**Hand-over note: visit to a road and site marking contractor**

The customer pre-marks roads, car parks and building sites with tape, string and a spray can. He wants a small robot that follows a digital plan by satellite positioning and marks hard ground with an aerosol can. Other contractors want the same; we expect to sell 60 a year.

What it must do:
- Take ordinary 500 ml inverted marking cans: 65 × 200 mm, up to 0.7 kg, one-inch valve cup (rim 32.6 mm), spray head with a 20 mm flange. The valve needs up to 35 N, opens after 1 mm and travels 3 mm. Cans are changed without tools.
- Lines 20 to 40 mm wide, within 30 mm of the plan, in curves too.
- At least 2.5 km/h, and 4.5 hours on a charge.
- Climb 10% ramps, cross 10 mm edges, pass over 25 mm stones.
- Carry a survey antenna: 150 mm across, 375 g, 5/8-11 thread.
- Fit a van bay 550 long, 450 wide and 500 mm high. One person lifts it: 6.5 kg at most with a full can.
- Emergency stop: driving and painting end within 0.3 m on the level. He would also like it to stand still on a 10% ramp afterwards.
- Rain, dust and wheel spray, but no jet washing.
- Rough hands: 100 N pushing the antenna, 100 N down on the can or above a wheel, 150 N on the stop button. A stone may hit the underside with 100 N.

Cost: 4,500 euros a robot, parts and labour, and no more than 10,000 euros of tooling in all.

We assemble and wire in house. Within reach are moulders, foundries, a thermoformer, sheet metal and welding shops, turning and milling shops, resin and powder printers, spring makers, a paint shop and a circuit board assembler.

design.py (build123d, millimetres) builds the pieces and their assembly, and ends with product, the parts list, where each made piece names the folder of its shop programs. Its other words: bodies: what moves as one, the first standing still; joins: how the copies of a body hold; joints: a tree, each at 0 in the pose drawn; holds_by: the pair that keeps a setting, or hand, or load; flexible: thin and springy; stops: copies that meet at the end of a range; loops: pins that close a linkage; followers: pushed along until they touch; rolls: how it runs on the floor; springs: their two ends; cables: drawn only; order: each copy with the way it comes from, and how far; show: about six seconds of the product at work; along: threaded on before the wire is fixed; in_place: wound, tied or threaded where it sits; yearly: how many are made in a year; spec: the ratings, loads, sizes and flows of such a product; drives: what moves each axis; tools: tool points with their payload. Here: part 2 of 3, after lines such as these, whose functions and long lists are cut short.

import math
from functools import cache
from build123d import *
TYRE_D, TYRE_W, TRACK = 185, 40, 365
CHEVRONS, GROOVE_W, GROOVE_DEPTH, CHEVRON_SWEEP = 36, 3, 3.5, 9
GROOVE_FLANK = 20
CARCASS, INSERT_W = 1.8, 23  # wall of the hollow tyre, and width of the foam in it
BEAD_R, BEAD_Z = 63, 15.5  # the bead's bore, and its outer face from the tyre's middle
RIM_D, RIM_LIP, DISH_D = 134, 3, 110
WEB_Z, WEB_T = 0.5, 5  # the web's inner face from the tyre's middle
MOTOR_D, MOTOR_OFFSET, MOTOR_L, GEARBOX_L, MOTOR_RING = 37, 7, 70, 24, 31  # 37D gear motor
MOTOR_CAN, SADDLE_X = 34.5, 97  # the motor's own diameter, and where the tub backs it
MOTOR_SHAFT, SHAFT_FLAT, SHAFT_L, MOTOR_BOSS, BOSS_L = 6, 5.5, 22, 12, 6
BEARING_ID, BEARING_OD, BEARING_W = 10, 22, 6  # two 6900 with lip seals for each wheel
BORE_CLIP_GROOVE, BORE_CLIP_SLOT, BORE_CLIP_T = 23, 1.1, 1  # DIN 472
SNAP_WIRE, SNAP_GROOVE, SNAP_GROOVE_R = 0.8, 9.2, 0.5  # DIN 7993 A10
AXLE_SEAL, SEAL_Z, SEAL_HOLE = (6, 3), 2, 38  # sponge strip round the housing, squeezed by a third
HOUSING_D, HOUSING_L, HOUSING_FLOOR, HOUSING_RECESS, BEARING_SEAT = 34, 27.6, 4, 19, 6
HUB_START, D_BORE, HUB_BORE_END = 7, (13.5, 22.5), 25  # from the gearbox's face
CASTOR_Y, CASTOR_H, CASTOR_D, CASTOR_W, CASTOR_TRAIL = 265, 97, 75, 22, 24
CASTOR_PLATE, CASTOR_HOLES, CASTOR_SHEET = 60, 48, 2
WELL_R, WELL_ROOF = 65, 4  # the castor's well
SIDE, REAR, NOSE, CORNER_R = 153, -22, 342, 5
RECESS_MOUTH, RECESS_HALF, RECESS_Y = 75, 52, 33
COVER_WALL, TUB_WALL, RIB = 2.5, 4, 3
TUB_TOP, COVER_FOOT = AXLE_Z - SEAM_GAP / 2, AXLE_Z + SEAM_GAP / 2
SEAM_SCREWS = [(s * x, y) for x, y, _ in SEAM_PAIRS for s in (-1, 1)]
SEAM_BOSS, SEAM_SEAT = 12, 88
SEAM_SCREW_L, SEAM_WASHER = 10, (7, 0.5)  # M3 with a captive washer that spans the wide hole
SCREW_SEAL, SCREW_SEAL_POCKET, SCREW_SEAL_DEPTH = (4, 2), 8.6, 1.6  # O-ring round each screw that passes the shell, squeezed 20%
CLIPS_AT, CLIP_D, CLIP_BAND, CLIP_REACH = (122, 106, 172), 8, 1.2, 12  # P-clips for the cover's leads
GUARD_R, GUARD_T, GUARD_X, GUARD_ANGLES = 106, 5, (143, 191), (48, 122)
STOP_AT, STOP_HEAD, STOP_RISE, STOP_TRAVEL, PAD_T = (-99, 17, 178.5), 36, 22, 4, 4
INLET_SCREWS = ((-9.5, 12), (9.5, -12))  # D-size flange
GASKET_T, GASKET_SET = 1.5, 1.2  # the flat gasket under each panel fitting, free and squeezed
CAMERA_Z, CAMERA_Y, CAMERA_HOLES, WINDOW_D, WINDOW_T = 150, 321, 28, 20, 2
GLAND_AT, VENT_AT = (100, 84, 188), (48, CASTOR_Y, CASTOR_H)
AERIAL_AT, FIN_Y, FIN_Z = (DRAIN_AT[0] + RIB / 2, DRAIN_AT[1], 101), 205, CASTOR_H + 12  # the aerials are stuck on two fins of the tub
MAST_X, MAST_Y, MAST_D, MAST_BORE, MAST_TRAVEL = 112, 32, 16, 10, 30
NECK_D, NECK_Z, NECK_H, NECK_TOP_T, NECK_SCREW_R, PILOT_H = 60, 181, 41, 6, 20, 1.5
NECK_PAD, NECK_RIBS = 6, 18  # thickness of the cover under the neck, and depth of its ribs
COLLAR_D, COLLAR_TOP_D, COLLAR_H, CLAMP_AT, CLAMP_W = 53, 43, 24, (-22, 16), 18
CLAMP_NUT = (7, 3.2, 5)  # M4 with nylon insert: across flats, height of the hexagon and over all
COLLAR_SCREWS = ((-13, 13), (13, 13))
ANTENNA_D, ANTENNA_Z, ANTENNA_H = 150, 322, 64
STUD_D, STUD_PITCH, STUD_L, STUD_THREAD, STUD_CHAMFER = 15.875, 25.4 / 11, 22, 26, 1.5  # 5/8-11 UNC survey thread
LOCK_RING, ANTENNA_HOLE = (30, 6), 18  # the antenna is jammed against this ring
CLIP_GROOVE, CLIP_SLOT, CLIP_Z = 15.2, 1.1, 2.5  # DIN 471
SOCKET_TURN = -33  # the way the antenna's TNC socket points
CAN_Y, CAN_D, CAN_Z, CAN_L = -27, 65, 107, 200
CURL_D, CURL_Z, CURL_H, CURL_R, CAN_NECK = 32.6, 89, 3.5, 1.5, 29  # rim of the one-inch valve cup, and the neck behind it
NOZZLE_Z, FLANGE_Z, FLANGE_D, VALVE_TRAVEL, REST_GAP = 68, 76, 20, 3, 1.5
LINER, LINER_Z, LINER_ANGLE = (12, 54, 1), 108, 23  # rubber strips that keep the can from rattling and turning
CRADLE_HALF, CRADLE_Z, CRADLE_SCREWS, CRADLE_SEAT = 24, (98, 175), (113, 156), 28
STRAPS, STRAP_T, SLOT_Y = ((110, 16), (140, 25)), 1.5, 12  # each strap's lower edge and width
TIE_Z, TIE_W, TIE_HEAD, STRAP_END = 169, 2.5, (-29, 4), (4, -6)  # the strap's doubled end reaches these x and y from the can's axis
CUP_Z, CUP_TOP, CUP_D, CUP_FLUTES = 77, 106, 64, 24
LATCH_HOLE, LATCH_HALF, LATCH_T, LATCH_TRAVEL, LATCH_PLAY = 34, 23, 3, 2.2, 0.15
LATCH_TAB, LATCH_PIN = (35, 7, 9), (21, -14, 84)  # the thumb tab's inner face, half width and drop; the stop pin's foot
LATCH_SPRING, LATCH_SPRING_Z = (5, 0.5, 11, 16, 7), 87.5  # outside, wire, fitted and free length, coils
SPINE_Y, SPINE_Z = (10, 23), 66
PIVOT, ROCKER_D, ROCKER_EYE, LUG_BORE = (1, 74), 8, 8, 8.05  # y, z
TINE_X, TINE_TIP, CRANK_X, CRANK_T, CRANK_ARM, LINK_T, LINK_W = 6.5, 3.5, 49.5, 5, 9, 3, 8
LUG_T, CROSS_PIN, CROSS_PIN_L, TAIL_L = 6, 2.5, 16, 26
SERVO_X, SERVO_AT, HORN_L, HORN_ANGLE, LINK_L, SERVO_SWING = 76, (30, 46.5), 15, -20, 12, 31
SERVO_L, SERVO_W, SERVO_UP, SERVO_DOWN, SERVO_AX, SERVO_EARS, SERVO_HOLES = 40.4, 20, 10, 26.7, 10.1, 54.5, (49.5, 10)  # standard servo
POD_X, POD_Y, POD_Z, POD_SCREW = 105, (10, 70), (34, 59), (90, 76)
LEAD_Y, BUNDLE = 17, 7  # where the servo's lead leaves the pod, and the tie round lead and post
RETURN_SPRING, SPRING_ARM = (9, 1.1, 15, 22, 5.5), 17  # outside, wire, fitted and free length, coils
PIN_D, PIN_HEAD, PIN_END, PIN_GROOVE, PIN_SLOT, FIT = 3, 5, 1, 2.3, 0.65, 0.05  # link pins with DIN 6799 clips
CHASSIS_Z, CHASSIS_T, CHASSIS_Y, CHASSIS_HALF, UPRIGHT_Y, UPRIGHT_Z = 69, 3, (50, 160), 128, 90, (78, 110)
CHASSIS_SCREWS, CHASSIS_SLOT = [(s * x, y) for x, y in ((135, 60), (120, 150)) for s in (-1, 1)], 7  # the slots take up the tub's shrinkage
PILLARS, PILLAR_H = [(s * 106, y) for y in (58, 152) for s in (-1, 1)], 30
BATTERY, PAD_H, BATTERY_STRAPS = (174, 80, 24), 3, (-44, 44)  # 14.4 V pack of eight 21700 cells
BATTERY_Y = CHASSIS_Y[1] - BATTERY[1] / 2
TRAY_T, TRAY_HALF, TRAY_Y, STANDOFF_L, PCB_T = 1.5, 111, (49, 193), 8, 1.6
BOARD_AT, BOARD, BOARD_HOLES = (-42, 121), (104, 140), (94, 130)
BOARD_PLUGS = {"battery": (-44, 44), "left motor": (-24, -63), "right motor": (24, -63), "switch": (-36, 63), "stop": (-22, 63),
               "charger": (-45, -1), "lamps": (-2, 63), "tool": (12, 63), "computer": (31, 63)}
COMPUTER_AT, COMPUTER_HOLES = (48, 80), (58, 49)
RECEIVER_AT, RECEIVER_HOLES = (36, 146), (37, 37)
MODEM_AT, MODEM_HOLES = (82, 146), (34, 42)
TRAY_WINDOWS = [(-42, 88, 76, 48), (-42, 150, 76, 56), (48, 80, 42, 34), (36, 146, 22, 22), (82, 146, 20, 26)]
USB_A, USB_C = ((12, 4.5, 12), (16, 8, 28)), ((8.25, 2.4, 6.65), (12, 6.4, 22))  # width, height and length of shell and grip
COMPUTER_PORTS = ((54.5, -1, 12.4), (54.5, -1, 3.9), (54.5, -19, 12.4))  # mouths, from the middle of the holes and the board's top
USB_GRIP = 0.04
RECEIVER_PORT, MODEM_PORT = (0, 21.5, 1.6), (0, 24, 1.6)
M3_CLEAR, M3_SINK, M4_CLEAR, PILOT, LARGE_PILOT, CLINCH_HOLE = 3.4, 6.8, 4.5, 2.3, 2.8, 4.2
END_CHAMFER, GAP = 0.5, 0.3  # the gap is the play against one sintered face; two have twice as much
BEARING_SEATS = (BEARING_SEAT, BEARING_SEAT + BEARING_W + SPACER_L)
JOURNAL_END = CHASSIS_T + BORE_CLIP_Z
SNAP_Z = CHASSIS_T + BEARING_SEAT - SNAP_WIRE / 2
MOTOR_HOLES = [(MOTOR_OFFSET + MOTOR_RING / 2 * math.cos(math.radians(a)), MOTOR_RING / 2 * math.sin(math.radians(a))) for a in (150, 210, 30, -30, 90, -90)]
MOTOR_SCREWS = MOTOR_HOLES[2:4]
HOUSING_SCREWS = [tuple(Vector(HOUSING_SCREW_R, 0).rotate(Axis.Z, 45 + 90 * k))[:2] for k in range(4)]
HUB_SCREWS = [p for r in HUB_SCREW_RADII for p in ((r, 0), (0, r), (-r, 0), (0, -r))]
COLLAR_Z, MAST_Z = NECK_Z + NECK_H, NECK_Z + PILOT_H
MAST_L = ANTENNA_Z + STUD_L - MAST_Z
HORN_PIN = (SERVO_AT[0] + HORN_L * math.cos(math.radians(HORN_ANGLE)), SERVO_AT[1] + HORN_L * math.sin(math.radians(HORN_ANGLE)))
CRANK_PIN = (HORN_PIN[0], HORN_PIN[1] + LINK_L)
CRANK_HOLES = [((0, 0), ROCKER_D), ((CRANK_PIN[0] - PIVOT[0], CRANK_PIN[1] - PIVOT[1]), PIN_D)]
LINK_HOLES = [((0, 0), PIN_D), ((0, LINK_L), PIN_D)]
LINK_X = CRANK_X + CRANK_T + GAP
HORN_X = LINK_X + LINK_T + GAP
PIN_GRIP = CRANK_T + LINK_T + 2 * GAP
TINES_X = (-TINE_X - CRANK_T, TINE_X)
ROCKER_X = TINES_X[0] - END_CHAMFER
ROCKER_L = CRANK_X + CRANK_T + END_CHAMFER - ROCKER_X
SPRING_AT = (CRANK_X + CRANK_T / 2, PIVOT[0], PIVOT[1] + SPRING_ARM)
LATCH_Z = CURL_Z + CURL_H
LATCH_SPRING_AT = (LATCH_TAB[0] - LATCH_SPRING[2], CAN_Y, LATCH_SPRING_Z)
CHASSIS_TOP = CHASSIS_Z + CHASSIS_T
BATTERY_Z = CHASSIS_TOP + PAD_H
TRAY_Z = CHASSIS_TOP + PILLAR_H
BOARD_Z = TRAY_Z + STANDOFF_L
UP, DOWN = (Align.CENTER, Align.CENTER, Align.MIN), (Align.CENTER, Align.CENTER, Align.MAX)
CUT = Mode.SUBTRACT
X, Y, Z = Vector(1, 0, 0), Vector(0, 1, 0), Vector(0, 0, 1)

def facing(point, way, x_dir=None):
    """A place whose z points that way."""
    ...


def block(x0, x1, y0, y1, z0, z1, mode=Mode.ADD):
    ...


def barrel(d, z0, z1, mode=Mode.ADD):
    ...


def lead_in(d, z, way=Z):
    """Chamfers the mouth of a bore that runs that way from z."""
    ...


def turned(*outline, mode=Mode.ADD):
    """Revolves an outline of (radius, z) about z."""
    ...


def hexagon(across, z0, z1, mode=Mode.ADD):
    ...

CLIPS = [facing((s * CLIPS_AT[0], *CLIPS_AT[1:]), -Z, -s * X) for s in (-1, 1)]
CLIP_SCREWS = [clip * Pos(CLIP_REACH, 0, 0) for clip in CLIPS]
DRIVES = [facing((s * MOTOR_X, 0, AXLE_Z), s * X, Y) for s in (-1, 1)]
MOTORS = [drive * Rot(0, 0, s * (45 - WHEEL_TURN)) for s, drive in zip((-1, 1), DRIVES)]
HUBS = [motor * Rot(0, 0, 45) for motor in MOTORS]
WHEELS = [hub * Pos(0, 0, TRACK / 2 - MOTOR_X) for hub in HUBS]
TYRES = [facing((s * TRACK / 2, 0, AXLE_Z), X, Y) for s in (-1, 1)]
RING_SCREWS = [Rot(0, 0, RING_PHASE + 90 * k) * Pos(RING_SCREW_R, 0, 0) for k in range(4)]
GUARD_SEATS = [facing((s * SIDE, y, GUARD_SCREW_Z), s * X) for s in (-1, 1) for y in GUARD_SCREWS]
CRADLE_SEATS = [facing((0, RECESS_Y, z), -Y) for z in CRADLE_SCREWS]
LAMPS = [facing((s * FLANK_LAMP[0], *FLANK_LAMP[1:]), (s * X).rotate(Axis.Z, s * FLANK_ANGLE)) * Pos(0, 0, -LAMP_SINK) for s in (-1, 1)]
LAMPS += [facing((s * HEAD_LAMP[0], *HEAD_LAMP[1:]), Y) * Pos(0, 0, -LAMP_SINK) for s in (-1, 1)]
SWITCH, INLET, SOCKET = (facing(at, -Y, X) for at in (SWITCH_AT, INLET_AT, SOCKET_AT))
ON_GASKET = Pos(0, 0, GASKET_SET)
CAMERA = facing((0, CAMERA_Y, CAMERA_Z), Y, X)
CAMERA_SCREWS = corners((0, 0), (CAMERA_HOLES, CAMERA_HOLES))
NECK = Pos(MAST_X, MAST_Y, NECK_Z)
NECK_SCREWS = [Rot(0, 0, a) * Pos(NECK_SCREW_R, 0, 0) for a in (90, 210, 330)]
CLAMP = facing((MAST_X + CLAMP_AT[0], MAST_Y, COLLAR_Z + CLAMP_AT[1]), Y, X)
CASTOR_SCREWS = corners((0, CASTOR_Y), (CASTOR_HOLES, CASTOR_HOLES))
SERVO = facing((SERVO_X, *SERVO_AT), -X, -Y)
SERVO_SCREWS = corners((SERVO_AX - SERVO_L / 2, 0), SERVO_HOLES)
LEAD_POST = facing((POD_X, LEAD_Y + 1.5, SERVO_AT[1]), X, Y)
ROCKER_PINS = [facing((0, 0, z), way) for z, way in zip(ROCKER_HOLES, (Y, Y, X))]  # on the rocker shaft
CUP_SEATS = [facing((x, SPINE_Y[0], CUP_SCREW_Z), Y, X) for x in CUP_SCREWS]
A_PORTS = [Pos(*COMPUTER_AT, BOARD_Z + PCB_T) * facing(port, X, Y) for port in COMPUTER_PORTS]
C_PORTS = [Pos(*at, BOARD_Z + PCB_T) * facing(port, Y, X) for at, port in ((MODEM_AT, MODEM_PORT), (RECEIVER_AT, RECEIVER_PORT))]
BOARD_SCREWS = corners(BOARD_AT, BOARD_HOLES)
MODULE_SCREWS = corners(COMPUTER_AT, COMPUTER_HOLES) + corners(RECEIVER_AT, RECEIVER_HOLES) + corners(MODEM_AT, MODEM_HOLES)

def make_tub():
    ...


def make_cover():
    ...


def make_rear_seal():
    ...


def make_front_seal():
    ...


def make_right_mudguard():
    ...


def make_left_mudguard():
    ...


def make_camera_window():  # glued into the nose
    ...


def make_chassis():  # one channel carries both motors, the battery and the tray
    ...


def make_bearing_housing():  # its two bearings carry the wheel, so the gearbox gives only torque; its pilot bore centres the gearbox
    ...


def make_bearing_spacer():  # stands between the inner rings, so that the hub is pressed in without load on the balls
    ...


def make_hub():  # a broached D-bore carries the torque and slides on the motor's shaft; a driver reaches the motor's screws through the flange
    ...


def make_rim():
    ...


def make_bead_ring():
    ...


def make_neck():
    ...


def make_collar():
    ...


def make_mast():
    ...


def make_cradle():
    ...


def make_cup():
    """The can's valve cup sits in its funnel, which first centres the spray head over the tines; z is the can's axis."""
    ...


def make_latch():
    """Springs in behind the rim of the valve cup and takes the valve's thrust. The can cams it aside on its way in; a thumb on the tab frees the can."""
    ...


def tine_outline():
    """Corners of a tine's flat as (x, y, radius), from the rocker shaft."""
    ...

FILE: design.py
def crank_outline():
    """Corners of the crank's flat as (x, y, radius), from the rocker shaft: its arm, and its tail with the spring's peg."""
    (u, v), e, arm = CRANK_HOLES[1][0], ROCKER_EYE, CRANK_ARM / 2
    return [(-e, v - arm, 10), (u + 5, v - arm, 3), (u + 5, v + arm, 3), (e, v + arm, 2), (e, e + 1, 5), (0, e + 1, 2),
            (0, SPRING_ARM - 2, 0.6), (4, SPRING_ARM - 2, 1), (4, SPRING_ARM + 2, 1), (0, SPRING_ARM + 2, 0.6), (0, TAIL_L, 1), (-e, TAIL_L, 3)]


def link_outline():
    w, r = LINK_W / 2, LINK_W / 2 - 0.5
    return [(-w, -w, r), (w, -w, r), (w, LINK_L + w, r), (-w, LINK_L + w, r)]


def rounded_outline(outline):
    with BuildSketch() as flat:
        Polygon(*[p[:2] for p in outline], align=None)
        for x, y, radius in outline:
            fillet(flat.vertices().sort_by_distance((x, y, 0))[0], radius)
    return flat.sketch


def lever(outline, thickness, holes, pin=None):
    """A flat lever with reamed holes; pin is the way of the cross pin through the first."""
    flat = rounded_outline(outline)
    with BuildPart() as part:
        extrude(flat, thickness, Z)
        for at, d in holes:
            with Locations(at):
                barrel(d, 0, thickness, CUT)
                lead_in(d, 0)
        if pin:
            with Locations(facing((0, 0, thickness / 2), pin)):
                Cylinder(CROSS_PIN / 2, 2 * ROCKER_EYE + 2, mode=CUT)
    return part.part


def make_fork_tine():  # two of them lift the spray head by its flange
    return lever(tine_outline(), CRANK_T, CRANK_HOLES[:1], Y)


def make_crank():  # joins the servo's link to the rocker shaft
    return lever(crank_outline(), CRANK_T, CRANK_HOLES, X)


def make_link():
    return lever(link_outline(), LINK_T, LINK_HOLES)


def make_rocker_shaft():  # bright h9 bar; the pinned tines locate it on the middle lug
    with BuildPart() as shaft:
        barrel(ROCKER_D, 0, ROCKER_L)
        chamfer(shaft.edges().filter_by(GeomType.CIRCLE), END_CHAMFER)
        with Locations(*ROCKER_PINS):
            Cylinder(CROSS_PIN / 2, ROCKER_D, mode=CUT)
    return shaft.part


def make_link_pin():
    with BuildPart() as pin:
        barrel(PIN_HEAD, -PIN_END, 0)
        barrel(PIN_D - FIT, 0, PIN_GRIP)
        barrel(PIN_GROOVE, PIN_GRIP, PIN_GRIP + PIN_SLOT)
        barrel(PIN_D - FIT, PIN_GRIP + PIN_SLOT, PIN_GRIP + PIN_SLOT + PIN_END)
        chamfer(pin.edges().group_by(Axis.Z)[-1], 0.3)
    return pin.part


def coil(outside, wire, length, *_):
    with BuildPart() as spring:
        barrel(outside, 0, length)
        barrel(outside - 2 * wire, 0, length, CUT)
    return spring.part


def make_return_spring():  # takes up the linkage's play and holds the crank on its shut stop
    return coil(*RETURN_SPRING)


def make_latch_spring():
    return coil(*LATCH_SPRING)


# ---------------------------------------------------------------- Electronics

def make_tray():  # carries the four boards over the battery
    with BuildPart() as tray:
        with BuildSketch():
            with Locations((0, sum(TRAY_Y) / 2)):
                RectangleRounded(2 * TRAY_HALF, TRAY_Y[1] - TRAY_Y[0], 5)
            for x, y, w, h in TRAY_WINDOWS:
                with Locations((x, y)):
                    RectangleRounded(w, h, 5, mode=CUT)
            with Locations(*PILLARS):
                Circle(M3_CLEAR / 2, mode=CUT)
            with Locations(*BOARD_SCREWS, *MODULE_SCREWS):
                Circle(CLINCH_HOLE / 2, mode=CUT)
        extrude(amount=TRAY_T)
    return tray.part


def make_control_board():
    with BuildPart() as board:
        with BuildSketch():
            Rectangle(*BOARD)
            with GridLocations(*BOARD_HOLES, 2, 2):
                Circle(1.6, mode=CUT)
        extrude(amount=PCB_T)
    return board.part


def make_battery_pad():
    with BuildPart() as pad:
        with BuildSketch():
            RectangleRounded(*BATTERY[:2], 5)
        extrude(amount=PAD_H)
    return pad.part


# ---------------------------------------------------------------- Bought units

def tyre_hollow():
    """Half the outline of the room inside the tyre, as (radius, z) from the bead outward."""
    side, crown = TYRE_W / 2 - CARCASS, TYRE_D / 2 - GROOVE_DEPTH - CARCASS
    return [(BEAD_R, BEAD_Z - CARCASS), (RIM_D / 2 + 2, BEAD_Z - CARCASS), (RIM_D / 2 + 5, side), (crown - 3, side), (crown, side - 3)]


def tyre_sidewall():
    """The outside of one sidewall, as (radius, z) from the bead to the shoulder."""
    return [(BEAD_R, BEAD_Z), (RIM_D / 2 + 0.5, BEAD_Z), (RIM_D / 2 + 3.5, TYRE_W / 2), (TYRE_D / 2 - 5, TYRE_W / 2)]


def both_halves(half):
    return [(r, -z) for r, z in half] + half[::-1]


@cache
def make_tyre():
    r, side = TYRE_D / 2, TYRE_W / 2
    with BuildPart() as tyre:
        turned(*both_halves(tyre_sidewall() + [(r - 1, side - 2), (r, side - 7)]))
        turned(*both_halves(tyre_hollow()), mode=CUT)
        flank = [(CHEVRON_SWEEP / 2, -side - 1), (-CHEVRON_SWEEP / 2, 0), (CHEVRON_SWEEP / 2, side + 1)]
        for rise in (0, GROOVE_DEPTH + 1):
            half = GROOVE_W / 2 + rise * math.tan(math.radians(GROOVE_FLANK))
            with BuildSketch(Plane.YZ.offset(r - GROOVE_DEPTH + rise)):
                Polygon(*[(t + half, z) for t, z in flank], *[(t - half, z) for t, z in flank[::-1]], align=None)
        groove = loft(ruled=True, mode=Mode.PRIVATE)
        with PolarLocations(0, CHEVRONS):
            add(groove, mode=CUT)
    return tyre.part


def make_tyre_insert():  # foam that carries the load in place of air
    with BuildPart() as insert:
        barrel(2 * tyre_hollow()[-1][0], -INSERT_W / 2, INSERT_W / 2)
        barrel(2 * BEAD_R, -INSERT_W, INSERT_W, CUT)
    return insert.part


def make_gear_motor():
    with BuildPart() as motor:
        with Locations((MOTOR_OFFSET, 0)):
            barrel(MOTOR_D, -GEARBOX_L, 0)
            barrel(MOTOR_CAN, -55, -GEARBOX_L)
            barrel(34, -MOTOR_L, -55)  # the encoder's cap
        fillet(motor.edges().group_by(Axis.Z)[0], 2)
        barrel(MOTOR_BOSS - FIT, 0, BOSS_L)
        chamfer(motor.edges().group_by(Axis.Z)[-1], END_CHAMFER)
        barrel(MOTOR_SHAFT + FIT, -BOSS_L, BOSS_L, CUT)
        with Locations(*MOTOR_HOLES):
            barrel(3, -4, 0, CUT)
    return motor.part


def make_motor_shaft():
    with BuildPart() as shaft:
        barrel(MOTOR_SHAFT - 0.02, 0.1 - BOSS_L, SHAFT_L)
        chamfer(shaft.edges().group_by(Axis.Z)[-1], 0.4)
        block(-3, 3, SHAFT_FLAT - MOTOR_SHAFT / 2, 3, HUB_START, SHAFT_L, CUT)
    return shaft.part


def ring(bore, outside, width):
    with BuildPart() as part:
        barrel(outside, 0, width)
        barrel(bore, 0, width, CUT)
    return part.part


def o_ring(bore, cord):
    with BuildPart() as seal:
        Torus((bore + cord) / 2, cord / 2)
    return seal.part


def make_castor_plate():
    with BuildPart() as plate:
        with BuildSketch():
            RectangleRounded(CASTOR_PLATE, CASTOR_PLATE, 5)
            with GridLocations(CASTOR_HOLES, CASTOR_HOLES, 2, 2):
                Circle(2.75, mode=CUT)
        extrude(amount=-CASTOR_SHEET)
        turned((0, -CASTOR_SHEET), (15, -CASTOR_SHEET), (19, -6), (4, -6), (4, -12.2), (7, -12.2), (5, -14), (0, -14))  # upper race and king pin
    return plate.part


def make_castor_fork():
    axle, inner = CASTOR_D / 2 - CASTOR_H, CASTOR_W / 2 + 2
    with BuildPart() as fork:
        with BuildSketch(Plane.YZ):
            with Locations((-CASTOR_TRAIL, axle)):
                Circle(9)
            with Locations((0, -14)):
                Rectangle(40, 8)
            make_hull()
        extrude(amount=inner + CASTOR_SHEET, both=True)
        block(-inner, inner, -CASTOR_D, CASTOR_D, -CASTOR_H, -12, CUT)
        turned((0, -10), (21, -10), (19, -6.1), (0, -6.1))  # lower race
        barrel(8.2, -13, 0, CUT)
        with Locations(facing((0, -CASTOR_TRAIL, axle), X)):  # the riveted axle
            Cylinder(3, 2 * inner)
            barrel(10, inner + CASTOR_SHEET, inner + 4)
            barrel(10, -inner - 4, -inner - CASTOR_SHEET)
    return fork.part


def make_castor_wheel():
    with BuildPart() as wheel:
        Cylinder(CASTOR_D / 2, CASTOR_W)
        fillet(wheel.edges().filter_by(GeomType.CIRCLE), 5)
        for s in (-1, 1):
            with Locations((0, 0, s * CASTOR_W / 2)):
                Cylinder(0.35 * CASTOR_D, 12, mode=CUT)
        Cylinder(9, CASTOR_W + 3.6)
        Cylinder(3.05, 2 * CASTOR_W, mode=CUT)
    return wheel.part


def make_servo_case():
    with BuildPart() as case:
        block(SERVO_AX - SERVO_L, SERVO_AX, -SERVO_W / 2, SERVO_W / 2, -SERVO_DOWN, SERVO_UP)
        fillet(case.edges().filter_by(Axis.Z), 1)
        with BuildSketch():
            with Locations((SERVO_AX - SERVO_L / 2, 0)):
                RectangleRounded(SERVO_EARS, SERVO_W, 1.6)
            with Locations(*SERVO_SCREWS):
                Circle(2.2, mode=CUT)
        extrude(amount=2.5)
        barrel(13, SERVO_UP, SERVO_UP + 1.6)
        barrel(6, SERVO_UP - 0.5, SERVO_UP + 1.6, CUT)
    return case.part


def make_servo_horn():
    """The output spline with its clamped aluminium horn, which points along x."""
    top = SERVO_X - HORN_X
    with BuildPart() as horn:
        with BuildSketch(Plane.XY.offset(top - CRANK_T)):
            Circle(5)
            with Locations((HORN_L, 0)):
                Circle(3.5)
            make_hull()
            with Locations((HORN_L, 0)):
                Circle(PIN_D / 2, mode=CUT)
        extrude(amount=CRANK_T)
        barrel(5.9, SERVO_UP - 0.4, top)
        barrel(5.5, top, top + 1.5)
        hexagon(2, top + 0.3, top + 1.5, CUT)
    return horn.part


def make_can():
    """Valve down, with its rim on z = 0 and a one-inch valve cup."""
    r, neck, curl, shoulder = CAN_D / 2, CAN_NECK / 2, CURL_Z - CAN_Z, LATCH_Z + LATCH_T - CAN_Z
    with BuildPart() as can:
        with BuildSketch(Plane.XZ):
            with BuildLine():
                Polyline((neck, shoulder), (neck, curl + CURL_H))
                FilletPolyline((neck, curl + CURL_H), (CURL_D / 2, curl + CURL_H), (CURL_D / 2, curl), (12.7, curl), (12.7, -14), radius=CURL_R)
                Polyline((12.7, -14), (5, -14), (5, -21), (2.05, -21), (2.05, -12), (0, -12), (0, CAN_L - 10))
                ThreePointArc((0, CAN_L - 10), (16, CAN_L - 8), (r - 2, CAN_L - 3))
                Polyline((r - 2, CAN_L - 3), (r - 2, CAN_L), (r, CAN_L), (r, CAN_L - 3), (r - 0.8, CAN_L - 3.5), (r, CAN_L - 6), (r, 0), (r - 3.5, 0))
                ThreePointArc((r - 3.5, 0), (23, -6.7), (neck, shoulder))
            make_face()
        revolve(axis=Axis.Z)
    return can.part


def make_spray_head():
    """The spray head on the valve's stem; the orifice is at z = 0."""
    flange = FLANGE_Z - NOZZLE_Z
    with BuildPart() as head:
        turned((1.5, 0), (5, 0), (5, flange), (FLANGE_D / 2, flange), (FLANGE_D / 2, flange + 2.5), (5, flange + 2.5), (5, flange + 7), (2, flange + 7), (2, flange + 16), (0.5, flange + 16), (0.5, 2))
    return head.part


def can_loop(width, thickness):
    """A strap that is drawn tight round the can and through the cradle's slot."""
    with BuildPart() as loop:
        with BuildSketch() as inner:
            with Locations((0, CAN_Y)):
                Circle(CAN_D / 2)
            with Locations((0, SLOT_Y)):
                Rectangle(2 * CRADLE_HALF, 1, align=(Align.CENTER, Align.MAX))
            make_hull()
            tight = inner.sketch_local
            offset(amount=thickness)
            add(tight, mode=CUT)
        extrude(amount=width)
    return loop.part


def make_upper_strap():
    """Its end lies hooked on itself behind the can."""
    width, loop = STRAPS[1][1], can_loop(STRAPS[1][1], STRAP_T)
    with BuildPart() as strap:
        with Locations((0, CAN_Y)):
            barrel(CAN_D + 4 * STRAP_T, 0, width)
            barrel(CAN_D + STRAP_T, 0, width, CUT)
            block(-CAN_D, STRAP_END[0], -CAN_D, STRAP_END[1], 0, width, Mode.INTERSECT)
        add(loop)
    return strap.part


def make_can_tie():
    loop = can_loop(TIE_W, 1)
    with BuildPart() as tie:
        add(loop)
        with Locations((*TIE_HEAD, TIE_W / 2)):
            Box(4, 5, 4.7)
            block(-9, 0, -0.5, 0.5, -TIE_W / 2, TIE_W / 2)  # the tail
    return tie.part


def make_saddle_liner():
    with BuildPart() as liner:
        barrel(CAN_D + 2 * LINER[2], 0, LINER[1])
        barrel(CAN_D, 0, LINER[1], CUT)
        block(-LINER[0] / 2, LINER[0] / 2, 0, CAN_D, 0, LINER[1], Mode.INTERSECT)
    return liner.part


def make_lead_tie():
    with BuildPart() as tie:
        barrel(BUNDLE + 2, -TIE_W / 2, TIE_W / 2)
        block(BUNDLE / 2, BUNDLE / 2 + 3.6, -2.5, 2.5, -2.35, 2.35)
        barrel(BUNDLE, -TIE_W, TIE_W, CUT)
    return tie.part


def make_p_clip():
    """Its lower leg lies on z = 0, the leads run along y, and the screw is at +x."""
    r = CLIP_D / 2 + CLIP_BAND
    with BuildPart() as clip:
        with BuildSketch(Plane.XZ):
            Rectangle(CLIP_REACH + 5, 2 * CLIP_BAND, align=Align.MIN)
            with Locations((0, r)):
                Circle(r)
                Circle(CLIP_D / 2, mode=CUT)
        extrude(amount=5, both=True)
        with Locations((CLIP_REACH, 0)):
            barrel(4.4, 0, 2 * CLIP_BAND, CUT)
    return clip.part


def make_battery_strap():
    with BuildPart() as strap:
        with BuildSketch(Plane.YZ):
            with Locations((BATTERY_Y, (CHASSIS_Z + BATTERY_Z + BATTERY[2]) / 2)):
                size = BATTERY[1], BATTERY_Z + BATTERY[2] - CHASSIS_Z
                RectangleRounded(size[0] + 2 * STRAP_T, size[1] + 2 * STRAP_T, STRAP_T)
                Rectangle(*size, mode=CUT)
        extrude(amount=6, both=True)
    return strap.part


def make_battery():
    with BuildPart() as battery:
        Box(*BATTERY, align=UP)
        fillet(battery.edges().filter_by(Axis.Y), 8)
    return battery.part


def make_antenna_base():
    r = ANTENNA_D / 2
    with BuildPart() as base:
        turned((0, LOCK_RING[1]), (16, LOCK_RING[1]), (22, 13), (24, 20), (r - 6, 32), (r, 35), (r, 40), (r - 2, 41), (0, 41))
        barrel(STUD_D, 0, LOCK_RING[1] + ANTENNA_HOLE, CUT)
        with Locations(Rot(0, 0, SOCKET_TURN) * facing((0, 0, 17), X)):  # TNC socket with the cable's plug
            barrel(11, 18, 32)
            barrel(14, 32, 44)
            barrel(7, 44, 54)
    return base.part


def make_radome():
    r = ANTENNA_D / 2 - 2.5
    with BuildPart() as dome:
        with BuildSketch(Plane.XZ):
            with BuildLine():
                Polyline((22, ANTENNA_H), (0, ANTENNA_H), (0, 41), (r, 41), (r - 1, 45))
                ThreePointArc((r - 1, 45), (48, 57), (22, ANTENNA_H))
            make_face()
        revolve(axis=Axis.Z)
    return dome.part


def make_stop_body():
    with BuildPart() as body:
        barrel(24, 0, 6)
        fillet(body.edges().group_by(Axis.Z)[-1], 1.2)
        with PolarLocations(12, 8):  # grip notches
            block(-1, 1, -1.5, 1.5, 1.5, 6, CUT)
        barrel(16, -10, 0)
        block(-5.5, 5.5, -5.5, 5.5, -28, -10)
        barrel(13.3, 0, 6, CUT)
        with GridLocations(6, 6, 2, 2):  # solder tabs of two break contacts
            block(-1.4, 1.4, -0.25, 0.25, -34, -28)
    return body.part


def make_stop_head():
    with BuildPart() as head:
        barrel(STOP_HEAD, 6 + STOP_TRAVEL, STOP_RISE)
        fillet(head.edges().group_by(Axis.Z)[-1], 6)
        fillet(head.edges().group_by(Axis.Z)[0], 2)
        barrel(13.1, STOP_TRAVEL + 0.2, STOP_RISE)
        with BuildSketch(Plane.XY.offset(STOP_RISE)):  # three arrows show the way to release it
            for a in (0, 120, 240):
                SlotArc(CenterArc((0, 0), 10, a, 80), 1.6)
        extrude(amount=-0.6, mode=CUT)
    return head.part


def make_switch_body():
    with BuildPart() as body:
        barrel(23, 0, 2)
        fillet(body.edges().group_by(Axis.Z)[-1], 1)
        barrel(19.7, -14, 0)
        with BuildSketch(Plane.XZ):  # sprung wings
            Polygon((-10.6, -COVER_WALL - GASKET_SET), (-9.6, -13), (9.6, -13), (10.6, -COVER_WALL - GASKET_SET), align=None)
        extrude(amount=2, both=True)
        Sphere(8.5, mode=CUT)
        with Locations((0, -3.5), (0, 3.5)):
            block(-2.4, 2.4, -0.4, 0.4, -22, -14)
    return body.part


def make_switch_rocker():
    with BuildPart() as rocker:
        Sphere(8.3)
        block(-9, 9, -9, 9, -9, -4, CUT)
        with Locations(Pos(0, 0, 2.2) * Rot(-10, 0, 0)):
            block(-10, 10, -10, 10, 0, 10, CUT)
    return rocker.part


def d_flange():
    with BuildSketch() as flange:
        RectangleRounded(26, 31, 3.5)
        with Locations(*INLET_SCREWS):
            Circle(1.6, mode=CUT)
    return flange.sketch


def make_inlet_gasket():
    flange = d_flange()
    with BuildPart() as gasket:
        extrude(flange, GASKET_T, Z)
        barrel(23.6, 0, GASKET_T, CUT)
    return gasket.part


def make_inlet():
    flange = d_flange()
    with BuildPart() as inlet:
        extrude(flange, 2.5, Z)
        barrel(23.6, -22, 4)
        barrel(19, -14, 4, CUT)
        barrel(11, -14, 2)
        with Locations((-5, 0), (5, 0)):
            block(-0.4, 0.4, -2.4, 2.4, -30, -22)
    return inlet.part


def make_inlet_cap():
    """The inlet's dust cap, standing open on its tether."""
    with BuildPart() as cap:
        block(0, 4, 15.5, 24, 0.5, 2)
        with Locations((6, 31)):
            barrel(18.8, 0.5, 5)
            barrel(14, 2, 5, CUT)
    return cap.part


def make_tool_socket():
    with BuildPart() as socket:
        barrel(16, -15, 0)
        barrel(20, 0, 4)
        barrel(12, -5, 4, CUT)
        with GridLocations(3.9, 3.9, 2, 2):
            barrel(1.4, -19, -15)
    return socket.part


def make_tool_plug():
    """Its grip ring's face, which meets the socket, lies on z = 0."""
    with BuildPart() as plug:
        turned((0, -8.5), (6, -8.5), (6, 0), (10, 0), (10, 12), (7.5, 13), (7.5, 24), (8, 24), (8, 32), (6, 34), (4, 44), (0, 44))
        with PolarLocations(10, 18):
            block(-0.5, 0.5, -0.5, 0.5, 0, 12, CUT)
    return plug.part


def make_lamp():
    with BuildPart() as lamp:
        barrel(26, 0, 2.8)
        fillet(lamp.edges().group_by(Axis.Z)[-1], 1.5)
        barrel(20, -16, 0)
    return lamp.part


def make_gland():
    with BuildPart() as gland:
        hexagon(15, 0, 3.5)
        turned((0, -8), (6, -8), (6, 5.5), (8.4, 5.5), (8.4, 16), (6, 22), (0, 22))
        barrel(5, -8, 22, CUT)
    return gland.part


def make_vent():
    with BuildPart() as vent:
        hexagon(17, 0, 3)
        barrel(15, 3, 6)
        barrel(12, -10, 0)
        barrel(7, -10, 3, CUT)
    return vent.part


def module(size, centre, holes, parts, ports, shell):
    """A bought circuit board with its holes round the origin, its tall parts as (x, y, length, width, height), and its USB sockets."""
    with BuildPart() as board:
        with BuildSketch():
            with Locations(centre):
                RectangleRounded(*size, 3)
            with GridLocations(*holes, 2, 2):
                Circle(1.35, mode=CUT)
        extrude(amount=PCB_T)
        for x, y, *box in parts:
            with Locations((x, y, PCB_T)):
                Box(*box, align=UP)
        with Locations(*[Pos(0, 0, PCB_T) * port for port in ports]):
            Box(shell[0], shell[1] - USB_GRIP, shell[2], align=DOWN, mode=CUT)
    return board.part


def usb_plug(shell, grip):
    """The grip's front lies on z = 0, and the lead leaves along z."""
    with BuildPart() as plug:
        Box(*grip, align=UP)
        fillet(plug.edges().filter_by(Axis.Z), 2)
        Box(*shell, align=DOWN)
    return plug.part

def make_computer():
    return module((85, 56), (10, 0), COMPUTER_HOLES, [(44, 17.5, 21, 16, 13.5), (46, -1, 17, 14, 16), (46, -19, 17, 14, 16), (0, 24.5, 51, 5, 8.5), (-3, 4, 15, 15, 8), (-21, -25, 9, 7, 3.2)],
                  [facing(port, X, Y) for port in COMPUTER_PORTS], USB_A[0])


def make_receiver():
    return module((43, 43), (0, 0), RECEIVER_HOLES, [(0, 0, 17, 22, 2.4), (0, -18, 7, 7, 9), (0, 18, 9, 7, 3.2)], [facing(RECEIVER_PORT, Y, X)], USB_C[0])


def make_modem():
    return module((40, 48), (0, 0), MODEM_HOLES, [(0, 0, 30, 32, 4), (0, 20.5, 9, 7, 3.2), (-5, -20, 3, 3, 2), (5, -20, 3, 3, 2)], [facing(MODEM_PORT, Y, X)], USB_C[0])


def make_camera():
    """The board's front lies on z = 0, and the lens looks along z."""
    with BuildPart() as camera:
        block(-16.5, 16.5, -16.5, 16.5, -PCB_T, 0)
        barrel(14, 0, 16)
        block(-5, 5, 9, 14, -6, -PCB_T)
        with Locations(*CAMERA_SCREWS):
            barrel(2.4, -PCB_T, 0, CUT)
    return camera.part


def make_aerial():
    with BuildPart() as aerial:
        Box(40, 15, 1, align=UP)
    return aerial.part


def make_pillar():
    with BuildPart() as pillar:
        barrel(6.5, 0, PILLAR_H)
        chamfer(pillar.edges().filter_by(GeomType.CIRCLE), 0.44)
        with BuildSketch():
            RegularPolygon(5.5 / 2, 6, major_radius=False, rotation=30)
        extrude(amount=PILLAR_H, mode=Mode.INTERSECT)
        barrel(2.35, -0.75, 0)
        barrel(3, -6, -0.75)
        chamfer(pillar.edges().group_by(Axis.Z)[0], 0.3)
        barrel(3, PILLAR_H - 6, PILLAR_H, CUT)
    return pillar.part


def make_circlip():
    with BuildPart() as clip:
        with BuildSketch():
            Circle(9.8)
            with Locations((0, -9)):
                Rectangle(10, 4.4)
            Circle(CLIP_GROOVE / 2, mode=CUT)
            with Locations((0, -9)):
                Rectangle(3.3, 6, mode=CUT)
            with Locations((-3.3, -9.2), (3.3, -9.2)):
                Circle(0.85, mode=CUT)
        extrude(amount=1)
    return clip.part


def make_bore_circlip():
    r = BORE_CLIP_GROOVE / 2
    with BuildPart() as clip:
        with BuildSketch():
            Circle(r)
            with Locations((0, -0.6)):
                Circle(r - 1.9, mode=CUT)
            with Locations((0, 2.4 - r)):
                Rectangle(13, 3.6)
            Circle(r, mode=Mode.INTERSECT)
            Rectangle(5.1, 2 * r, align=(Align.CENTER, Align.MAX), mode=CUT)
            with Locations((-4.3, -8.9), (4.3, -8.9)):
                Circle(1, mode=CUT)
        extrude(amount=BORE_CLIP_T)
    return clip.part


def make_snap_ring():
    with BuildPart() as clip:
        Torus((SNAP_GROOVE + SNAP_WIRE) / 2, SNAP_WIRE / 2)
        block(0, BEARING_ID, -1, 1, -1, 1, CUT)
    return clip.part


def make_e_clip():
    with BuildPart() as clip:
        barrel(6, 0, 0.6)
        barrel(PIN_GROOVE, 0, 0.6, CUT)
        block(0, 3, -0.97, 0.97, 0, 0.6, CUT)
    return clip.part


@cache
def screw(kind, d, length):
    """A screw with its bearing face on z = 0: button, cap, countersunk or pan (thread-forming)."""
    with BuildPart() as part:
        turned((0, 0), (d / 2, 0), (d / 2, (0.8 if kind == "pan" else 0.12) * d - length), ((0.1 if kind == "pan" else 0.38) * d, -length), (0, -length))
        top = {"button": 0.55 * d, "cap": d, "pan": 0.83 * d}.get(kind, 0)
        if kind == "button":
            turned((0, 0), (0.95 * d, 0), (0.95 * d, 0.08 * d), (0.75 * d, 0.35 * d), (0.42 * d, top), (0, top))
        elif kind == "cap":
            barrel(1.5 * d + 1, 0, top)
        elif kind == "countersunk":
            turned((0, 0), (1.12 * d, 0), (d / 2, -0.62 * d), (0, -0.62 * d))
        if kind == "pan":
            turned((0, 0), (0.95 * d, 0), (0.95 * d, 0.45 * d), (0.62 * d, top), (0, top))
            with Locations(Rot(0, 0, 0), Rot(0, 0, 90)):
                block(-0.45 * d, 0.45 * d, -0.1 * d, 0.1 * d, 0.4 * d, top, CUT)
        else:
            hexagon((0.75 if kind == "cap" else 0.62) * d, top - 0.4 * d, top, CUT)
    return part.part


def make_cover_screw():
    """A cap screw and its captive washer, whose bearing face is on z = 0."""
    (washer_d, washer_t), cap_screw = SEAM_WASHER, screw("cap", 3, SEAM_SCREW_L)
    with BuildPart() as part:
        barrel(washer_d, 0, washer_t)
        with Locations((0, 0, washer_t)):
            add(cap_screw)
    return part.part


def insert(d, length):
    with BuildPart() as part:
        barrel(d + 1, -length, 0)
        barrel(d, -length, 0, CUT)
    return part.part


def nut(d, across, height):
    with BuildPart() as part:
        hexagon(across, 0, height)
        barrel(d, 0, height, CUT)
    return part.part


def make_clamp_nut():
    across, hexagon_h, height = CLAMP_NUT
    with BuildPart() as part:
        hexagon(across, 0, hexagon_h)
        barrel(6.4, hexagon_h, height)
        barrel(4, 0, height, CUT)
    return part.part


def make_cross_pin():
    with BuildPart() as pin:
        Cylinder(CROSS_PIN / 2, CROSS_PIN_L)
        chamfer(pin.edges().filter_by(GeomType.CIRCLE), 0.2)
        Cylinder(CROSS_PIN / 2 - 0.4, CROSS_PIN_L, mode=CUT)
        block(-0.12, 0.12, -CROSS_PIN, 0, -CROSS_PIN_L, CROSS_PIN_L, CUT)
    return pin.part


if __name__ == "__main__":
    flip = Rot(180, 0, 0)
    motor, motor_shaft, housing, hub = make_gear_motor(), make_motor_shaft(), make_bearing_housing(), make_hub()
    rim, bead_ring, tyre, tyre_insert = make_rim(), make_bead_ring(), make_tyre(), make_tyre_insert()
    inner_ring, outer_ring = ring(BEARING_ID, 13.8, BEARING_W), ring(13.9, BEARING_OD, BEARING_W)
    housing_seal, spacer, snap_ring = ring(HOUSING_D, HOUSING_D + 2 * AXLE_SEAL[1], AXLE_SEAL[0]), make_bearing_spacer(), make_snap_ring()
    tine, washer, usb_a, usb_c = make_fork_tine(), ring(4.3, 9, 0.8), usb_plug(*USB_A), usb_plug(*USB_C)
    screw_seal, bore_circlip, p_clip, liner = o_ring(*SCREW_SEAL), make_bore_circlip(), make_p_clip(), make_saddle_liner()
    cover_screw, insert3, insert4, insert5 = make_cover_screw(), insert(3, 5), insert(4, 6), insert(5, 8)
    standoff3, standoff25 = ring(3, CLINCH_HOLE, STANDOFF_L), ring(2.5, CLINCH_HOLE, STANDOFF_L)
    pillar, lamp, aerial, battery_strap = make_pillar(), make_lamp(), make_aerial(), make_battery_strap()
    link_pin, e_clip, cross_pin = make_link_pin(), make_e_clip(), make_cross_pin()
    lamp_nut, lock_nut, pillar_nut = nut(20, 24, 4), nut(12, 15, 2.8), nut(3, 5.5, 2.4)
    small_gasket, middle_gasket, large_gasket = ring(12, 15, GASKET_T), ring(16, 20, GASKET_T), ring(20, 23, GASKET_T)
    castor, rocker = Pos(0, CASTOR_Y, CASTOR_H), facing((ROCKER_X, *PIVOT), X, Y)
    pins = [facing((CRANK_X, *CRANK_PIN), X, -Y), facing((LINK_X - GAP, *HORN_PIN), X, Z)]
    assembly = Compound(children=[
        Pos() * make_tub(),  # Tub-1
        Pos() * make_cover(),  # Cover-1
        Pos() * make_front_seal(),  # Front seal-1
        Pos() * make_rear_seal(),  # Rear seal-1
        Pos() * make_left_mudguard(),  # Left mudguard-1
        Pos() * make_right_mudguard(),  # Right mudguard-1
        *[Pos(x, y, SEAM_SEAT + SEAM_WASHER[1]) * flip * cover_screw for x, y in SEAM_SCREWS],  # Cover screw
        *[Pos(x, y, COVER_FOOT - SCREW_SEAL_DEPTH / 2) * screw_seal for x, y in SEAM_SCREWS],  # Screw seal
        *[NECK * at * Pos(0, 0, -SCREW_SEAL_DEPTH / 2) * screw_seal for at in NECK_SCREWS],  # Screw seal
        *[Pos(x, y, COVER_FOOT) * flip * insert3 for x, y in SEAM_SCREWS],  # Insert M3
        *[seat * insert3 for seat in GUARD_SEATS],  # Insert M3
        *[seat * Pos(0, 0, GUARD_T) * screw("button", 3, 10) for seat in GUARD_SEATS],  # Mudguard screw
        Pos() * make_chassis(),  # Chassis-1
        *[Pos(x, y, CHASSIS_Z) * insert4 for x, y in CHASSIS_SCREWS],  # Insert M4
        Pos(*POD_SCREW, POD_Z[1]) * flip * insert4,  # Insert M4-5
        *[seat * Pos(0, 0, 2) * insert4 for seat in CRADLE_SEATS],  # Insert M4
        *[NECK * at * flip * insert4 for at in NECK_SCREWS],  # Insert M4
        *[Pos(x, y, CHASSIS_TOP) * screw("button", 4, 8) for x, y in CHASSIS_SCREWS],  # Chassis screw
        *[at * motor for at in MOTORS],  # Gear motor
        *[at * motor_shaft for at in HUBS],  # Motor shaft
        *[at * Pos(*p, CHASSIS_T) * screw("countersunk", 3, 6) for at in MOTORS for p in MOTOR_SCREWS],  # Motor screw
        *[drive * Pos(0, 0, CHASSIS_T) * housing for drive in DRIVES],  # Bearing housing
        *[drive * Pos(0, 0, CHASSIS_T + SEAL_Z) * housing_seal for drive in DRIVES],  # Housing seal
        *[drive * Pos(*p, 0) * flip * screw("countersunk", 3, 8) for drive in DRIVES for p in HOUSING_SCREWS],  # Housing screw
        *[drive * Pos(0, 0, CHASSIS_T + z) * outer_ring for drive in DRIVES for z in BEARING_SEATS],  # Bearing outer ring
        *[drive * Pos(0, 0, CHASSIS_T + z) * inner_ring for drive in DRIVES for z in BEARING_SEATS],  # Bearing inner ring
        *[drive * Pos(0, 0, CHASSIS_T + BEARING_SEAT + BEARING_W) * spacer for drive in DRIVES],  # Bearing spacer
        *[drive * Pos(0, 0, JOURNAL_END) * bore_circlip for drive in DRIVES],  # Bore circlip
        *[at * hub for at in HUBS],  # Hub
        *[at * Pos(0, 0, SNAP_Z) * snap_ring for at in HUBS],  # Snap ring
        *[wheel * rim for wheel in WHEELS],  # Rim
        *[wheel * Pos(0, 0, BEAD_Z) * bead_ring for wheel in WHEELS],  # Bead ring
        *[wheel * at * Pos(0, 0, BEAD_Z + RIM_LIP) * screw("pan", 2.9, 13) for wheel in WHEELS for at in RING_SCREWS],  # Ring screw
        *[wheel * Pos(*p, WEB_Z + WEB_T) * screw("button", 3, 10) for wheel in WHEELS for p in [(0, 0), *HUB_SCREWS]],  # Wheel screw
        *[at * tyre for at in TYRES],  # Tyre
        *[at * tyre_insert for at in TYRES],  # Tyre insert
        castor * make_castor_plate(),  # Castor plate-1
        castor * make_castor_fork(),  # Castor fork-1
        facing((0, CASTOR_Y - CASTOR_TRAIL, CASTOR_D / 2), X) * make_castor_wheel(),  # Castor wheel-1
        *[Pos(x, y, CASTOR_H) * flip * insert5 for x, y in CASTOR_SCREWS],  # Insert M5
        *[Pos(x, y, CASTOR_H - CASTOR_SHEET) * flip * screw("button", 5, 10) for x, y in CASTOR_SCREWS],  # Castor screw
        *[at * small_gasket for at in (Pos(VENT_AT) * flip, Pos(GLAND_AT))],  # Small gasket
        *[at * middle_gasket for at in (Pos(STOP_AT), SOCKET)],  # Middle gasket
        *[at * large_gasket for at in (*LAMPS, SWITCH)],  # Large gasket
        INLET * make_inlet_gasket(),  # Inlet gasket-1
        Pos(VENT_AT) * flip * ON_GASKET * make_vent(),  # Vent-1
        Pos(VENT_AT) * Pos(0, 0, WELL_ROOF) * lock_nut,  # Lock nut-1
        Pos(0, BATTERY_Y, CHASSIS_TOP) * make_battery_pad(),  # Battery pad-1
        Pos(0, BATTERY_Y, BATTERY_Z) * make_battery(),  # Battery-1
        *[Pos(x, 0, 0) * battery_strap for x in BATTERY_STRAPS],  # Battery strap
        *[Pos(x, y, CHASSIS_TOP) * pillar for x, y in PILLARS],  # Pillar
        *[Pos(x, y, CHASSIS_Z) * flip * pillar_nut for x, y in PILLARS],  # Pillar nut
        Pos(0, 0, TRAY_Z) * make_tray(),  # Tray-1
        *[Pos(x, y, TRAY_Z + TRAY_T) * screw("button", 3, 6) for x, y in PILLARS],  # Tray screw
        *[Pos(x, y, TRAY_Z) * standoff3 for x, y in BOARD_SCREWS],  # Standoff M3
        *[Pos(x, y, TRAY_Z) * standoff25 for x, y in MODULE_SCREWS],  # Module standoff
        Pos(*BOARD_AT, BOARD_Z) * make_control_board(),  # Control board-1
        Pos(*COMPUTER_AT, BOARD_Z) * make_computer(),  # Computer-1
        Pos(*RECEIVER_AT, BOARD_Z) * make_receiver(),  # RTK receiver-1
        Pos(*MODEM_AT, BOARD_Z) * make_modem(),  # Modem-1
        *[Pos(x, y, BOARD_Z + PCB_T) * screw("button", 3, 6) for x, y in BOARD_SCREWS],  # Board screw
        *[Pos(x, y, BOARD_Z + PCB_T) * screw("button", 2.5, 6) for x, y in MODULE_SCREWS],  # Module screw
        *[port * usb_a for port in A_PORTS],  # USB-A plug
        *[port * usb_c for port in C_PORTS],  # USB-C plug
        *[facing((s * AERIAL_AT[0], *AERIAL_AT[1:]), s * X, Y) * aerial for s in (-1, 1)],  # Radio aerial
        Pos(STOP_AT) * ON_GASKET * make_stop_body(),  # Stop button body-1
        Pos(STOP_AT) * ON_GASKET * make_stop_head(),  # Stop button head-1
        Pos(STOP_AT) * Pos(0, 0, -PAD_T - 4) * nut(16, 19, 4),  # Stop button nut-1
        SWITCH * ON_GASKET * make_switch_body(),  # Main switch body-1
        SWITCH * ON_GASKET * make_switch_rocker(),  # Main switch rocker-1
        INLET * ON_GASKET * make_inlet(),  # Charging inlet-1
        INLET * ON_GASKET * make_inlet_cap(),  # Inlet cap-1
        *[INLET * ON_GASKET * Pos(*p, 2.5) * screw("pan", 2.9, 9.5) for p in INLET_SCREWS],  # Inlet screw
        SOCKET * ON_GASKET * make_tool_socket(),  # Tool socket-1
        SOCKET * Pos(0, 0, -PAD_T - 3) * nut(16, 19, 3),  # Socket nut-1
        SOCKET * ON_GASKET * Pos(0, 0, 4) * make_tool_plug(),  # Tool plug-1
        *[at * ON_GASKET * lamp for at in LAMPS],  # Lamp
        *[at * Pos(0, 0, -PAD_T - 4) * lamp_nut for at in LAMPS],  # Lamp nut
        CAMERA * make_camera(),  # Camera-1
        *[CAMERA * Pos(*p, -PCB_T) * flip * screw("pan", 2.2, 6.5) for p in CAMERA_SCREWS],  # Camera screw
        CAMERA * Pos(0, 0, NOSE - CAMERA_Y - WINDOW_T) * make_camera_window(),  # Camera window-1
        Pos(GLAND_AT) * ON_GASKET * make_gland(),  # Gland-1
        Pos(GLAND_AT) * Pos(0, 0, -PAD_T) * flip * lock_nut,  # Lock nut-2
        *[at * p_clip for at in CLIPS],  # P-clip
        *[at * Pos(0, 0, 2 * CLIP_BAND) * screw("pan", 3.5, 9.5) for at in CLIP_SCREWS],  # Clip screw
        NECK * make_neck(),  # Neck-1
        *[NECK * at * Pos(0, 0, -NECK_PAD) * flip * screw("button", 4, 12) for at in NECK_SCREWS],  # Neck screw
        Pos(MAST_X, MAST_Y, COLLAR_Z) * make_collar(),  # Collar-1
        *[NECK * Pos(*p, NECK_H - NECK_TOP_T) * flip * screw("pan", 2.9, 13) for p in COLLAR_SCREWS],  # Collar screw
        CLAMP * Pos(0, 0, CLAMP_W / 2) * screw("cap", 4, 20),  # Clamp screw-1
        CLAMP * Pos(0, 0, CLAMP_NUT[1] - CLAMP_W / 2) * flip * make_clamp_nut(),  # Clamp nut-1
        Pos(MAST_X, MAST_Y, MAST_Z) * make_mast(),  # Mast-1
        Pos(MAST_X, MAST_Y, MAST_Z + CLIP_Z) * make_circlip(),  # Circlip-1
        Pos(MAST_X, MAST_Y, ANTENNA_Z) * ring(STUD_D, *LOCK_RING),  # Antenna lock ring-1
        Pos(MAST_X, MAST_Y, ANTENNA_Z) * make_antenna_base(),  # Antenna base-1
        Pos(MAST_X, MAST_Y, ANTENNA_Z) * make_radome(),  # Antenna radome-1
        Pos() * make_cradle(),  # Cradle-1
        *[Pos(0, CAN_Y, LINER_Z) * Rot(0, 0, s * LINER_ANGLE) * liner for s in (-1, 1)],  # Saddle liner
        LEAD_POST * Pos(0, 0, 3) * make_lead_tie(),  # Lead tie-1
        *[seat * Pos(0, 0, RECESS_Y - CRADLE_SEAT) * screw("button", 4, 10) for seat in CRADLE_SEATS],  # Cradle screw
        Pos(*POD_SCREW, POD_Z[1] - 4) * flip * screw("button", 4, 10),  # Cradle screw-3
        Pos(0, CAN_Y, CUP_Z) * make_cup(),  # Cup-1
        *[seat * insert4 for seat in CUP_SEATS],  # Insert M4
        *[seat * Pos(0, 0, SPINE_Y[1] - SPINE_Y[0]) * washer for seat in CUP_SEATS],  # Cup washer
        *[seat * Pos(0, 0, SPINE_Y[1] - SPINE_Y[0] + 0.8) * screw("button", 4, 20) for seat in CUP_SEATS],  # Cup screw
        Pos(0, CAN_Y, LATCH_Z) * make_latch(),  # Latch-1
        facing(LATCH_SPRING_AT, X) * make_latch_spring(),  # Latch spring-1
        SERVO * make_servo_case(),  # Servo case-1
        SERVO * Rot(0, 0, 180 - HORN_ANGLE) * make_servo_horn(),  # Servo horn-1
        *[SERVO * Pos(*p, 2.5) * screw("pan", 3.5, 13) for p in SERVO_SCREWS],  # Servo screw
        facing((LINK_X, *HORN_PIN), X, Y) * make_link(),  # Link-1
        *[at * link_pin for at in pins],  # Link pin
        *[at * Pos(0, 0, PIN_GRIP) * e_clip for at in pins],  # E-clip
        facing((CRANK_X, *PIVOT), X, Y) * make_crank(),  # Crank-1
        rocker * make_rocker_shaft(),  # Rocker shaft-1
        *[facing((x, *PIVOT), X, Y) * tine for x in TINES_X],  # Fork tine
        *[rocker * at * cross_pin for at in ROCKER_PINS],  # Cross pin
        Pos(0, CAN_Y, CROSS_PIN_L / 2) * Pos(LATCH_PIN) * cross_pin,  # Cross pin-4
        facing(SPRING_AT, Y) * make_return_spring(),  # Return spring-1
        Pos(0, CAN_Y, CAN_Z) * make_can(),  # Aerosol can-1
        Pos(0, CAN_Y, NOZZLE_Z) * make_spray_head(),  # Spray head-1
        Pos(0, 0, STRAPS[0][0]) * can_loop(STRAPS[0][1], STRAP_T),  # Lower strap-1
        Pos(0, 0, STRAPS[1][0]) * make_upper_strap(),  # Upper strap-1
        Pos(0, 0, TIE_Z) * make_can_tie(),  # Can tie-1
    ])


# ---------------------------------------------------------------- The product

def copies(name, first, last=None):
    return [f"{name}-{n}" for n in range(first, (last or first) + 1)]


def put(names, way=Z, travel=20, **more):
    return {"put": [names] if isinstance(names, str) else names, "from": list(way), "travel": travel, **more}


def made(folder, material, finish, **more):
    return {"folder": folder, "material": material, "finish": finish, **more}


def unit(name, material, finish, grams, *threads, **more):
    return {"bought": name, "material": material, "finish": finish, "grams": grams, **({"threads": list(threads)} if threads else {}), **more}


def thread(male, d, pitch, z0, z1, at=(0, 0)):
    return {"male": male, "d": d, "pitch": pitch, "from": [*at, z0], "to": [*at, z1]}


def fastener(name):
    return {"bought": name, "finish": "stainless steel"}


def lead(d, start, first, *points, last, finish="black rubber", on="frame"):
    """A cable that leaves its start along first, runs through the points and arrives along last."""
    way = [Vector(p) for p in (start, *points)]
    heads = [Vector(first), *(((b - a).normalized() + (c - b).normalized()).normalized() for a, b, c in zip(way, way[1:], way[2:])), Vector(last)]
    return {"d": d, "finish": finish, "through": [[on if k == 0 else "frame", list(p), list(h)] for k, (p, h) in enumerate(zip(way, heads))]}


def from_board(plug, d, *points, **more):
    """A lead from one of the control board's keyed plugs."""
    x, y = (a + b for a, b in zip(BOARD_AT, BOARD_PLUGS[plug]))
    return lead(d, (x, y, BOARD_Z + PCB_T), Z, (x, y, BOARD_Z + 15), *points, **more)


def through_clip(k, side):
    """Four points of a lead that runs rearward through one side of a P-clip."""
    x, y, z = (CLIPS[k] * Pos(side * CLIP_D / 4, 0, CLIP_D / 2 + CLIP_BAND)).position
    return [(x, y + along, z) for along in (26, 8, -8, -26)]


def beyond(port, usb, more=0):
    """A point on a USB plug's lead, that far behind its grip."""
    return tuple((port * Pos(0, 0, usb[1][2] + more)).position)


def wheel_body(n):
    return ([f"{name}-{n}" for name in ("Motor shaft", "Bearing spacer", "Hub", "Snap ring", "Rim", "Bead ring", "Tyre", "Tyre insert")]
            + copies("Bearing inner ring", 2 * n - 1, 2 * n) + copies("Ring screw", 4 * n - 3, 4 * n) + copies("Wheel screw", 9 * n - 8, 9 * n))


def drive_steps(n, out):
    """The hub is pressed in on the bench, while a sleeve through the pilot bore backs the inner rings. The motor goes in last and comes out alone."""
    bearing = lambda k: put([f"Bearing outer ring-{k}", f"Bearing inner ring-{k}"], out, 30)
    return [{"group": f"axle {n}", "steps": [put(f"Bearing housing-{n}"), bearing(2 * n - 1), put(f"Bearing spacer-{n}", out), bearing(2 * n), put(f"Bore circlip-{n}", out),
                                             put(f"Hub-{n}", out, 30), put(f"Snap ring-{n}", -out)]},
            put(f"@axle {n}", out), put(copies("Housing screw", 4 * n - 3, 4 * n), -out), put([f"Gear motor-{n}", f"Motor shaft-{n}"], -out, 30),
            put(copies("Motor screw", 2 * n - 1, 2 * n), out, 45), {"put": [f"Housing seal-{n}"], "in_place": "wound"}]


def wheel_steps(n, out):  # the inner bead stretches 3% over the rim's ribs
    return [{"group": f"wheel {n}", "steps": [put(f"Rim-{n}"), put([f"Tyre-{n}", f"Tyre insert-{n}"], out, 45), put(f"Bead ring-{n}", out), put(copies("Ring screw", 4 * n - 3, 4 * n), out)]},
            put(f"@wheel {n}", out, 40), put(copies("Wheel screw", 9 * n - 8, 9 * n), out)]


SEAM = len(SEAM_SCREWS)
TYRE = "rubber tyre 185 x 40 with chevron tread and foam insert, bead seat 126"
GEAR_MOTOR = "gear motor 37D x 70, spur gearbox 70:1, 12 V, 150 rpm, 1 N m rated, 2.6 N m and 5.5 A at stall, 64 count encoder"
CASTOR = "light swivel castor, top plate 60 x 60, 75 x 22 rubber wheel on sealed bearings, 30 kg"
SERVO_UNIT = "sealed hobby servo, standard size, metal gears, 6 V, 2 N m, with 15 mm aluminium horn"
CAN = "aerosol can of marking paint for inverted use, 500 ml, 65 x 200, with sprung valve and spray head"
ANTENNA = "multi-band GNSS survey antenna 150 mm, 5/8-11 mount, TNC"
STOP = "emergency stop button 16 mm, 36 mm head, twist release, 2 NC, IP65"
ROCKER_SWITCH = "sealed round rocker switch IP65, hole 20, on-off, 10 A"
INLET_UNIT = "locking power inlet, D flange 26 x 31, 20 A, IP65, with dust cap"
LEFT, RIGHT = Plane(LAMPS[0]).z_dir, Plane(LAMPS[1]).z_dir

product = {
    "name": "Line-marking robot",
    "yearly": 60,
    "pieces": {
        "Tub": made("tub", "PA12", "white paint"),
        "Cover": made("cover", "PA12", "white paint"),
        "Left mudguard": made("left_mudguard", "PA12", "white paint"),
        "Right mudguard": made("right_mudguard", "PA12", "white paint"),
        "Camera window": made("camera_window", "acrylic", "clear"),
        "Chassis": made("chassis", "aluminium 5052-H32", "aluminium"),
        "Bearing housing": made("bearing_housing", "aluminium 6061-T6", "aluminium"),
        "Bearing spacer": made("bearing_spacer", "aluminium 6061-T6", "aluminium"),
        "Hub": made("hub", "aluminium 7075-T6", "#e8721a anodised aluminium"),
        "Rim": made("rim", "PA12", "#f47a14 plastic"),
        "Bead ring": made("bead_ring", "PA12", "#f47a14 plastic"),
        "Neck": made("neck", "PA12", "#ece6d4 plastic"),
        "Collar": made("collar", "PA12", "#f47a14 plastic"),
        "Mast": made("mast", "aluminium 6061-T6", "polished aluminium", threads=[thread(True, STUD_D, STUD_PITCH, MAST_L, MAST_L - STUD_THREAD)]),
        "Cradle": made("cradle", "PA12", "#ece6d4 plastic"),
        "Cup": made("cup", "PA12", "white plastic"),
        "Latch": made("latch", "PA12", "white plastic"),
        "Latch spring": made("latch_spring", "stainless steel 304", "stainless steel"),
        "Fork tine": made("fork_tine", "aluminium 5052-H32", "aluminium"),
        "Link": made("link", "aluminium 5052-H32", "aluminium"),
        "Crank": made("crank", "aluminium 5052-H32", "aluminium"),
        "Rocker shaft": made("rocker_shaft", "stainless steel 303", "stainless steel"),
        "Link pin": made("link_pin", "stainless steel 303", "stainless steel"),
        "Return spring": made("return_spring", "stainless steel 304", "stainless steel"),
        "Tray": made("tray", "aluminium 5052-H32", "aluminium"),
        "Control board": made("control_board", "FR4", "green"),
        "Battery pad": made("battery_pad", "foam", "black foam"),
        "Front seal": unit("self-adhesive EPDM sponge strip 3 x 3, cut to length", "foam", "grey foam", 1.5),
        "Rear seal": unit("self-adhesive EPDM sponge strip 3 x 3, cut short", "foam", "grey foam", 0.7),
        "Screw seal": {"bought": "ORING {}x{}".format(*SCREW_SEAL), "material": "rubber EPDM"},
        **{name: unit(f"flat EPDM panel gasket {size} x {GASKET_T}", "rubber EPDM", "black rubber", 0.3) for name, size in
           {"Small gasket": "12 x 15", "Middle gasket": "16 x 20", "Large gasket": "20 x 23", "Inlet gasket": "for a D flange 26 x 31"}.items()},
        "Saddle liner": unit("self-adhesive non-slip NBR tape 12 x 1, cut to length", "rubber NBR", "black rubber", 1),
        "Gear motor": unit(GEAR_MOTOR, "steel", "zinc steel", 200, *[thread(False, 3, 0.5, 0, -4, p) for p in MOTOR_HOLES]),
        "Motor shaft": unit(GEAR_MOTOR, "steel", "steel", 7),
        "Tyre": unit(TYRE, "rubber NR", "black rubber", 168),
        "Tyre insert": unit(TYRE, "foam", "grey foam", 20),
        "Housing seal": unit("self-adhesive EPDM sponge strip {} x {}, cut to length".format(*AXLE_SEAL), "foam", "grey foam", 0.4),
        "Bearing outer ring": {"bought": "BEARING 6900"},
        "Bearing inner ring": {"bought": "BEARING 6900"},
        "Bore circlip": unit("bore circlip DIN 472 22 x 1, groove 23 x 1.1", "stainless spring steel", "stainless steel", 1.1, flexible=True),
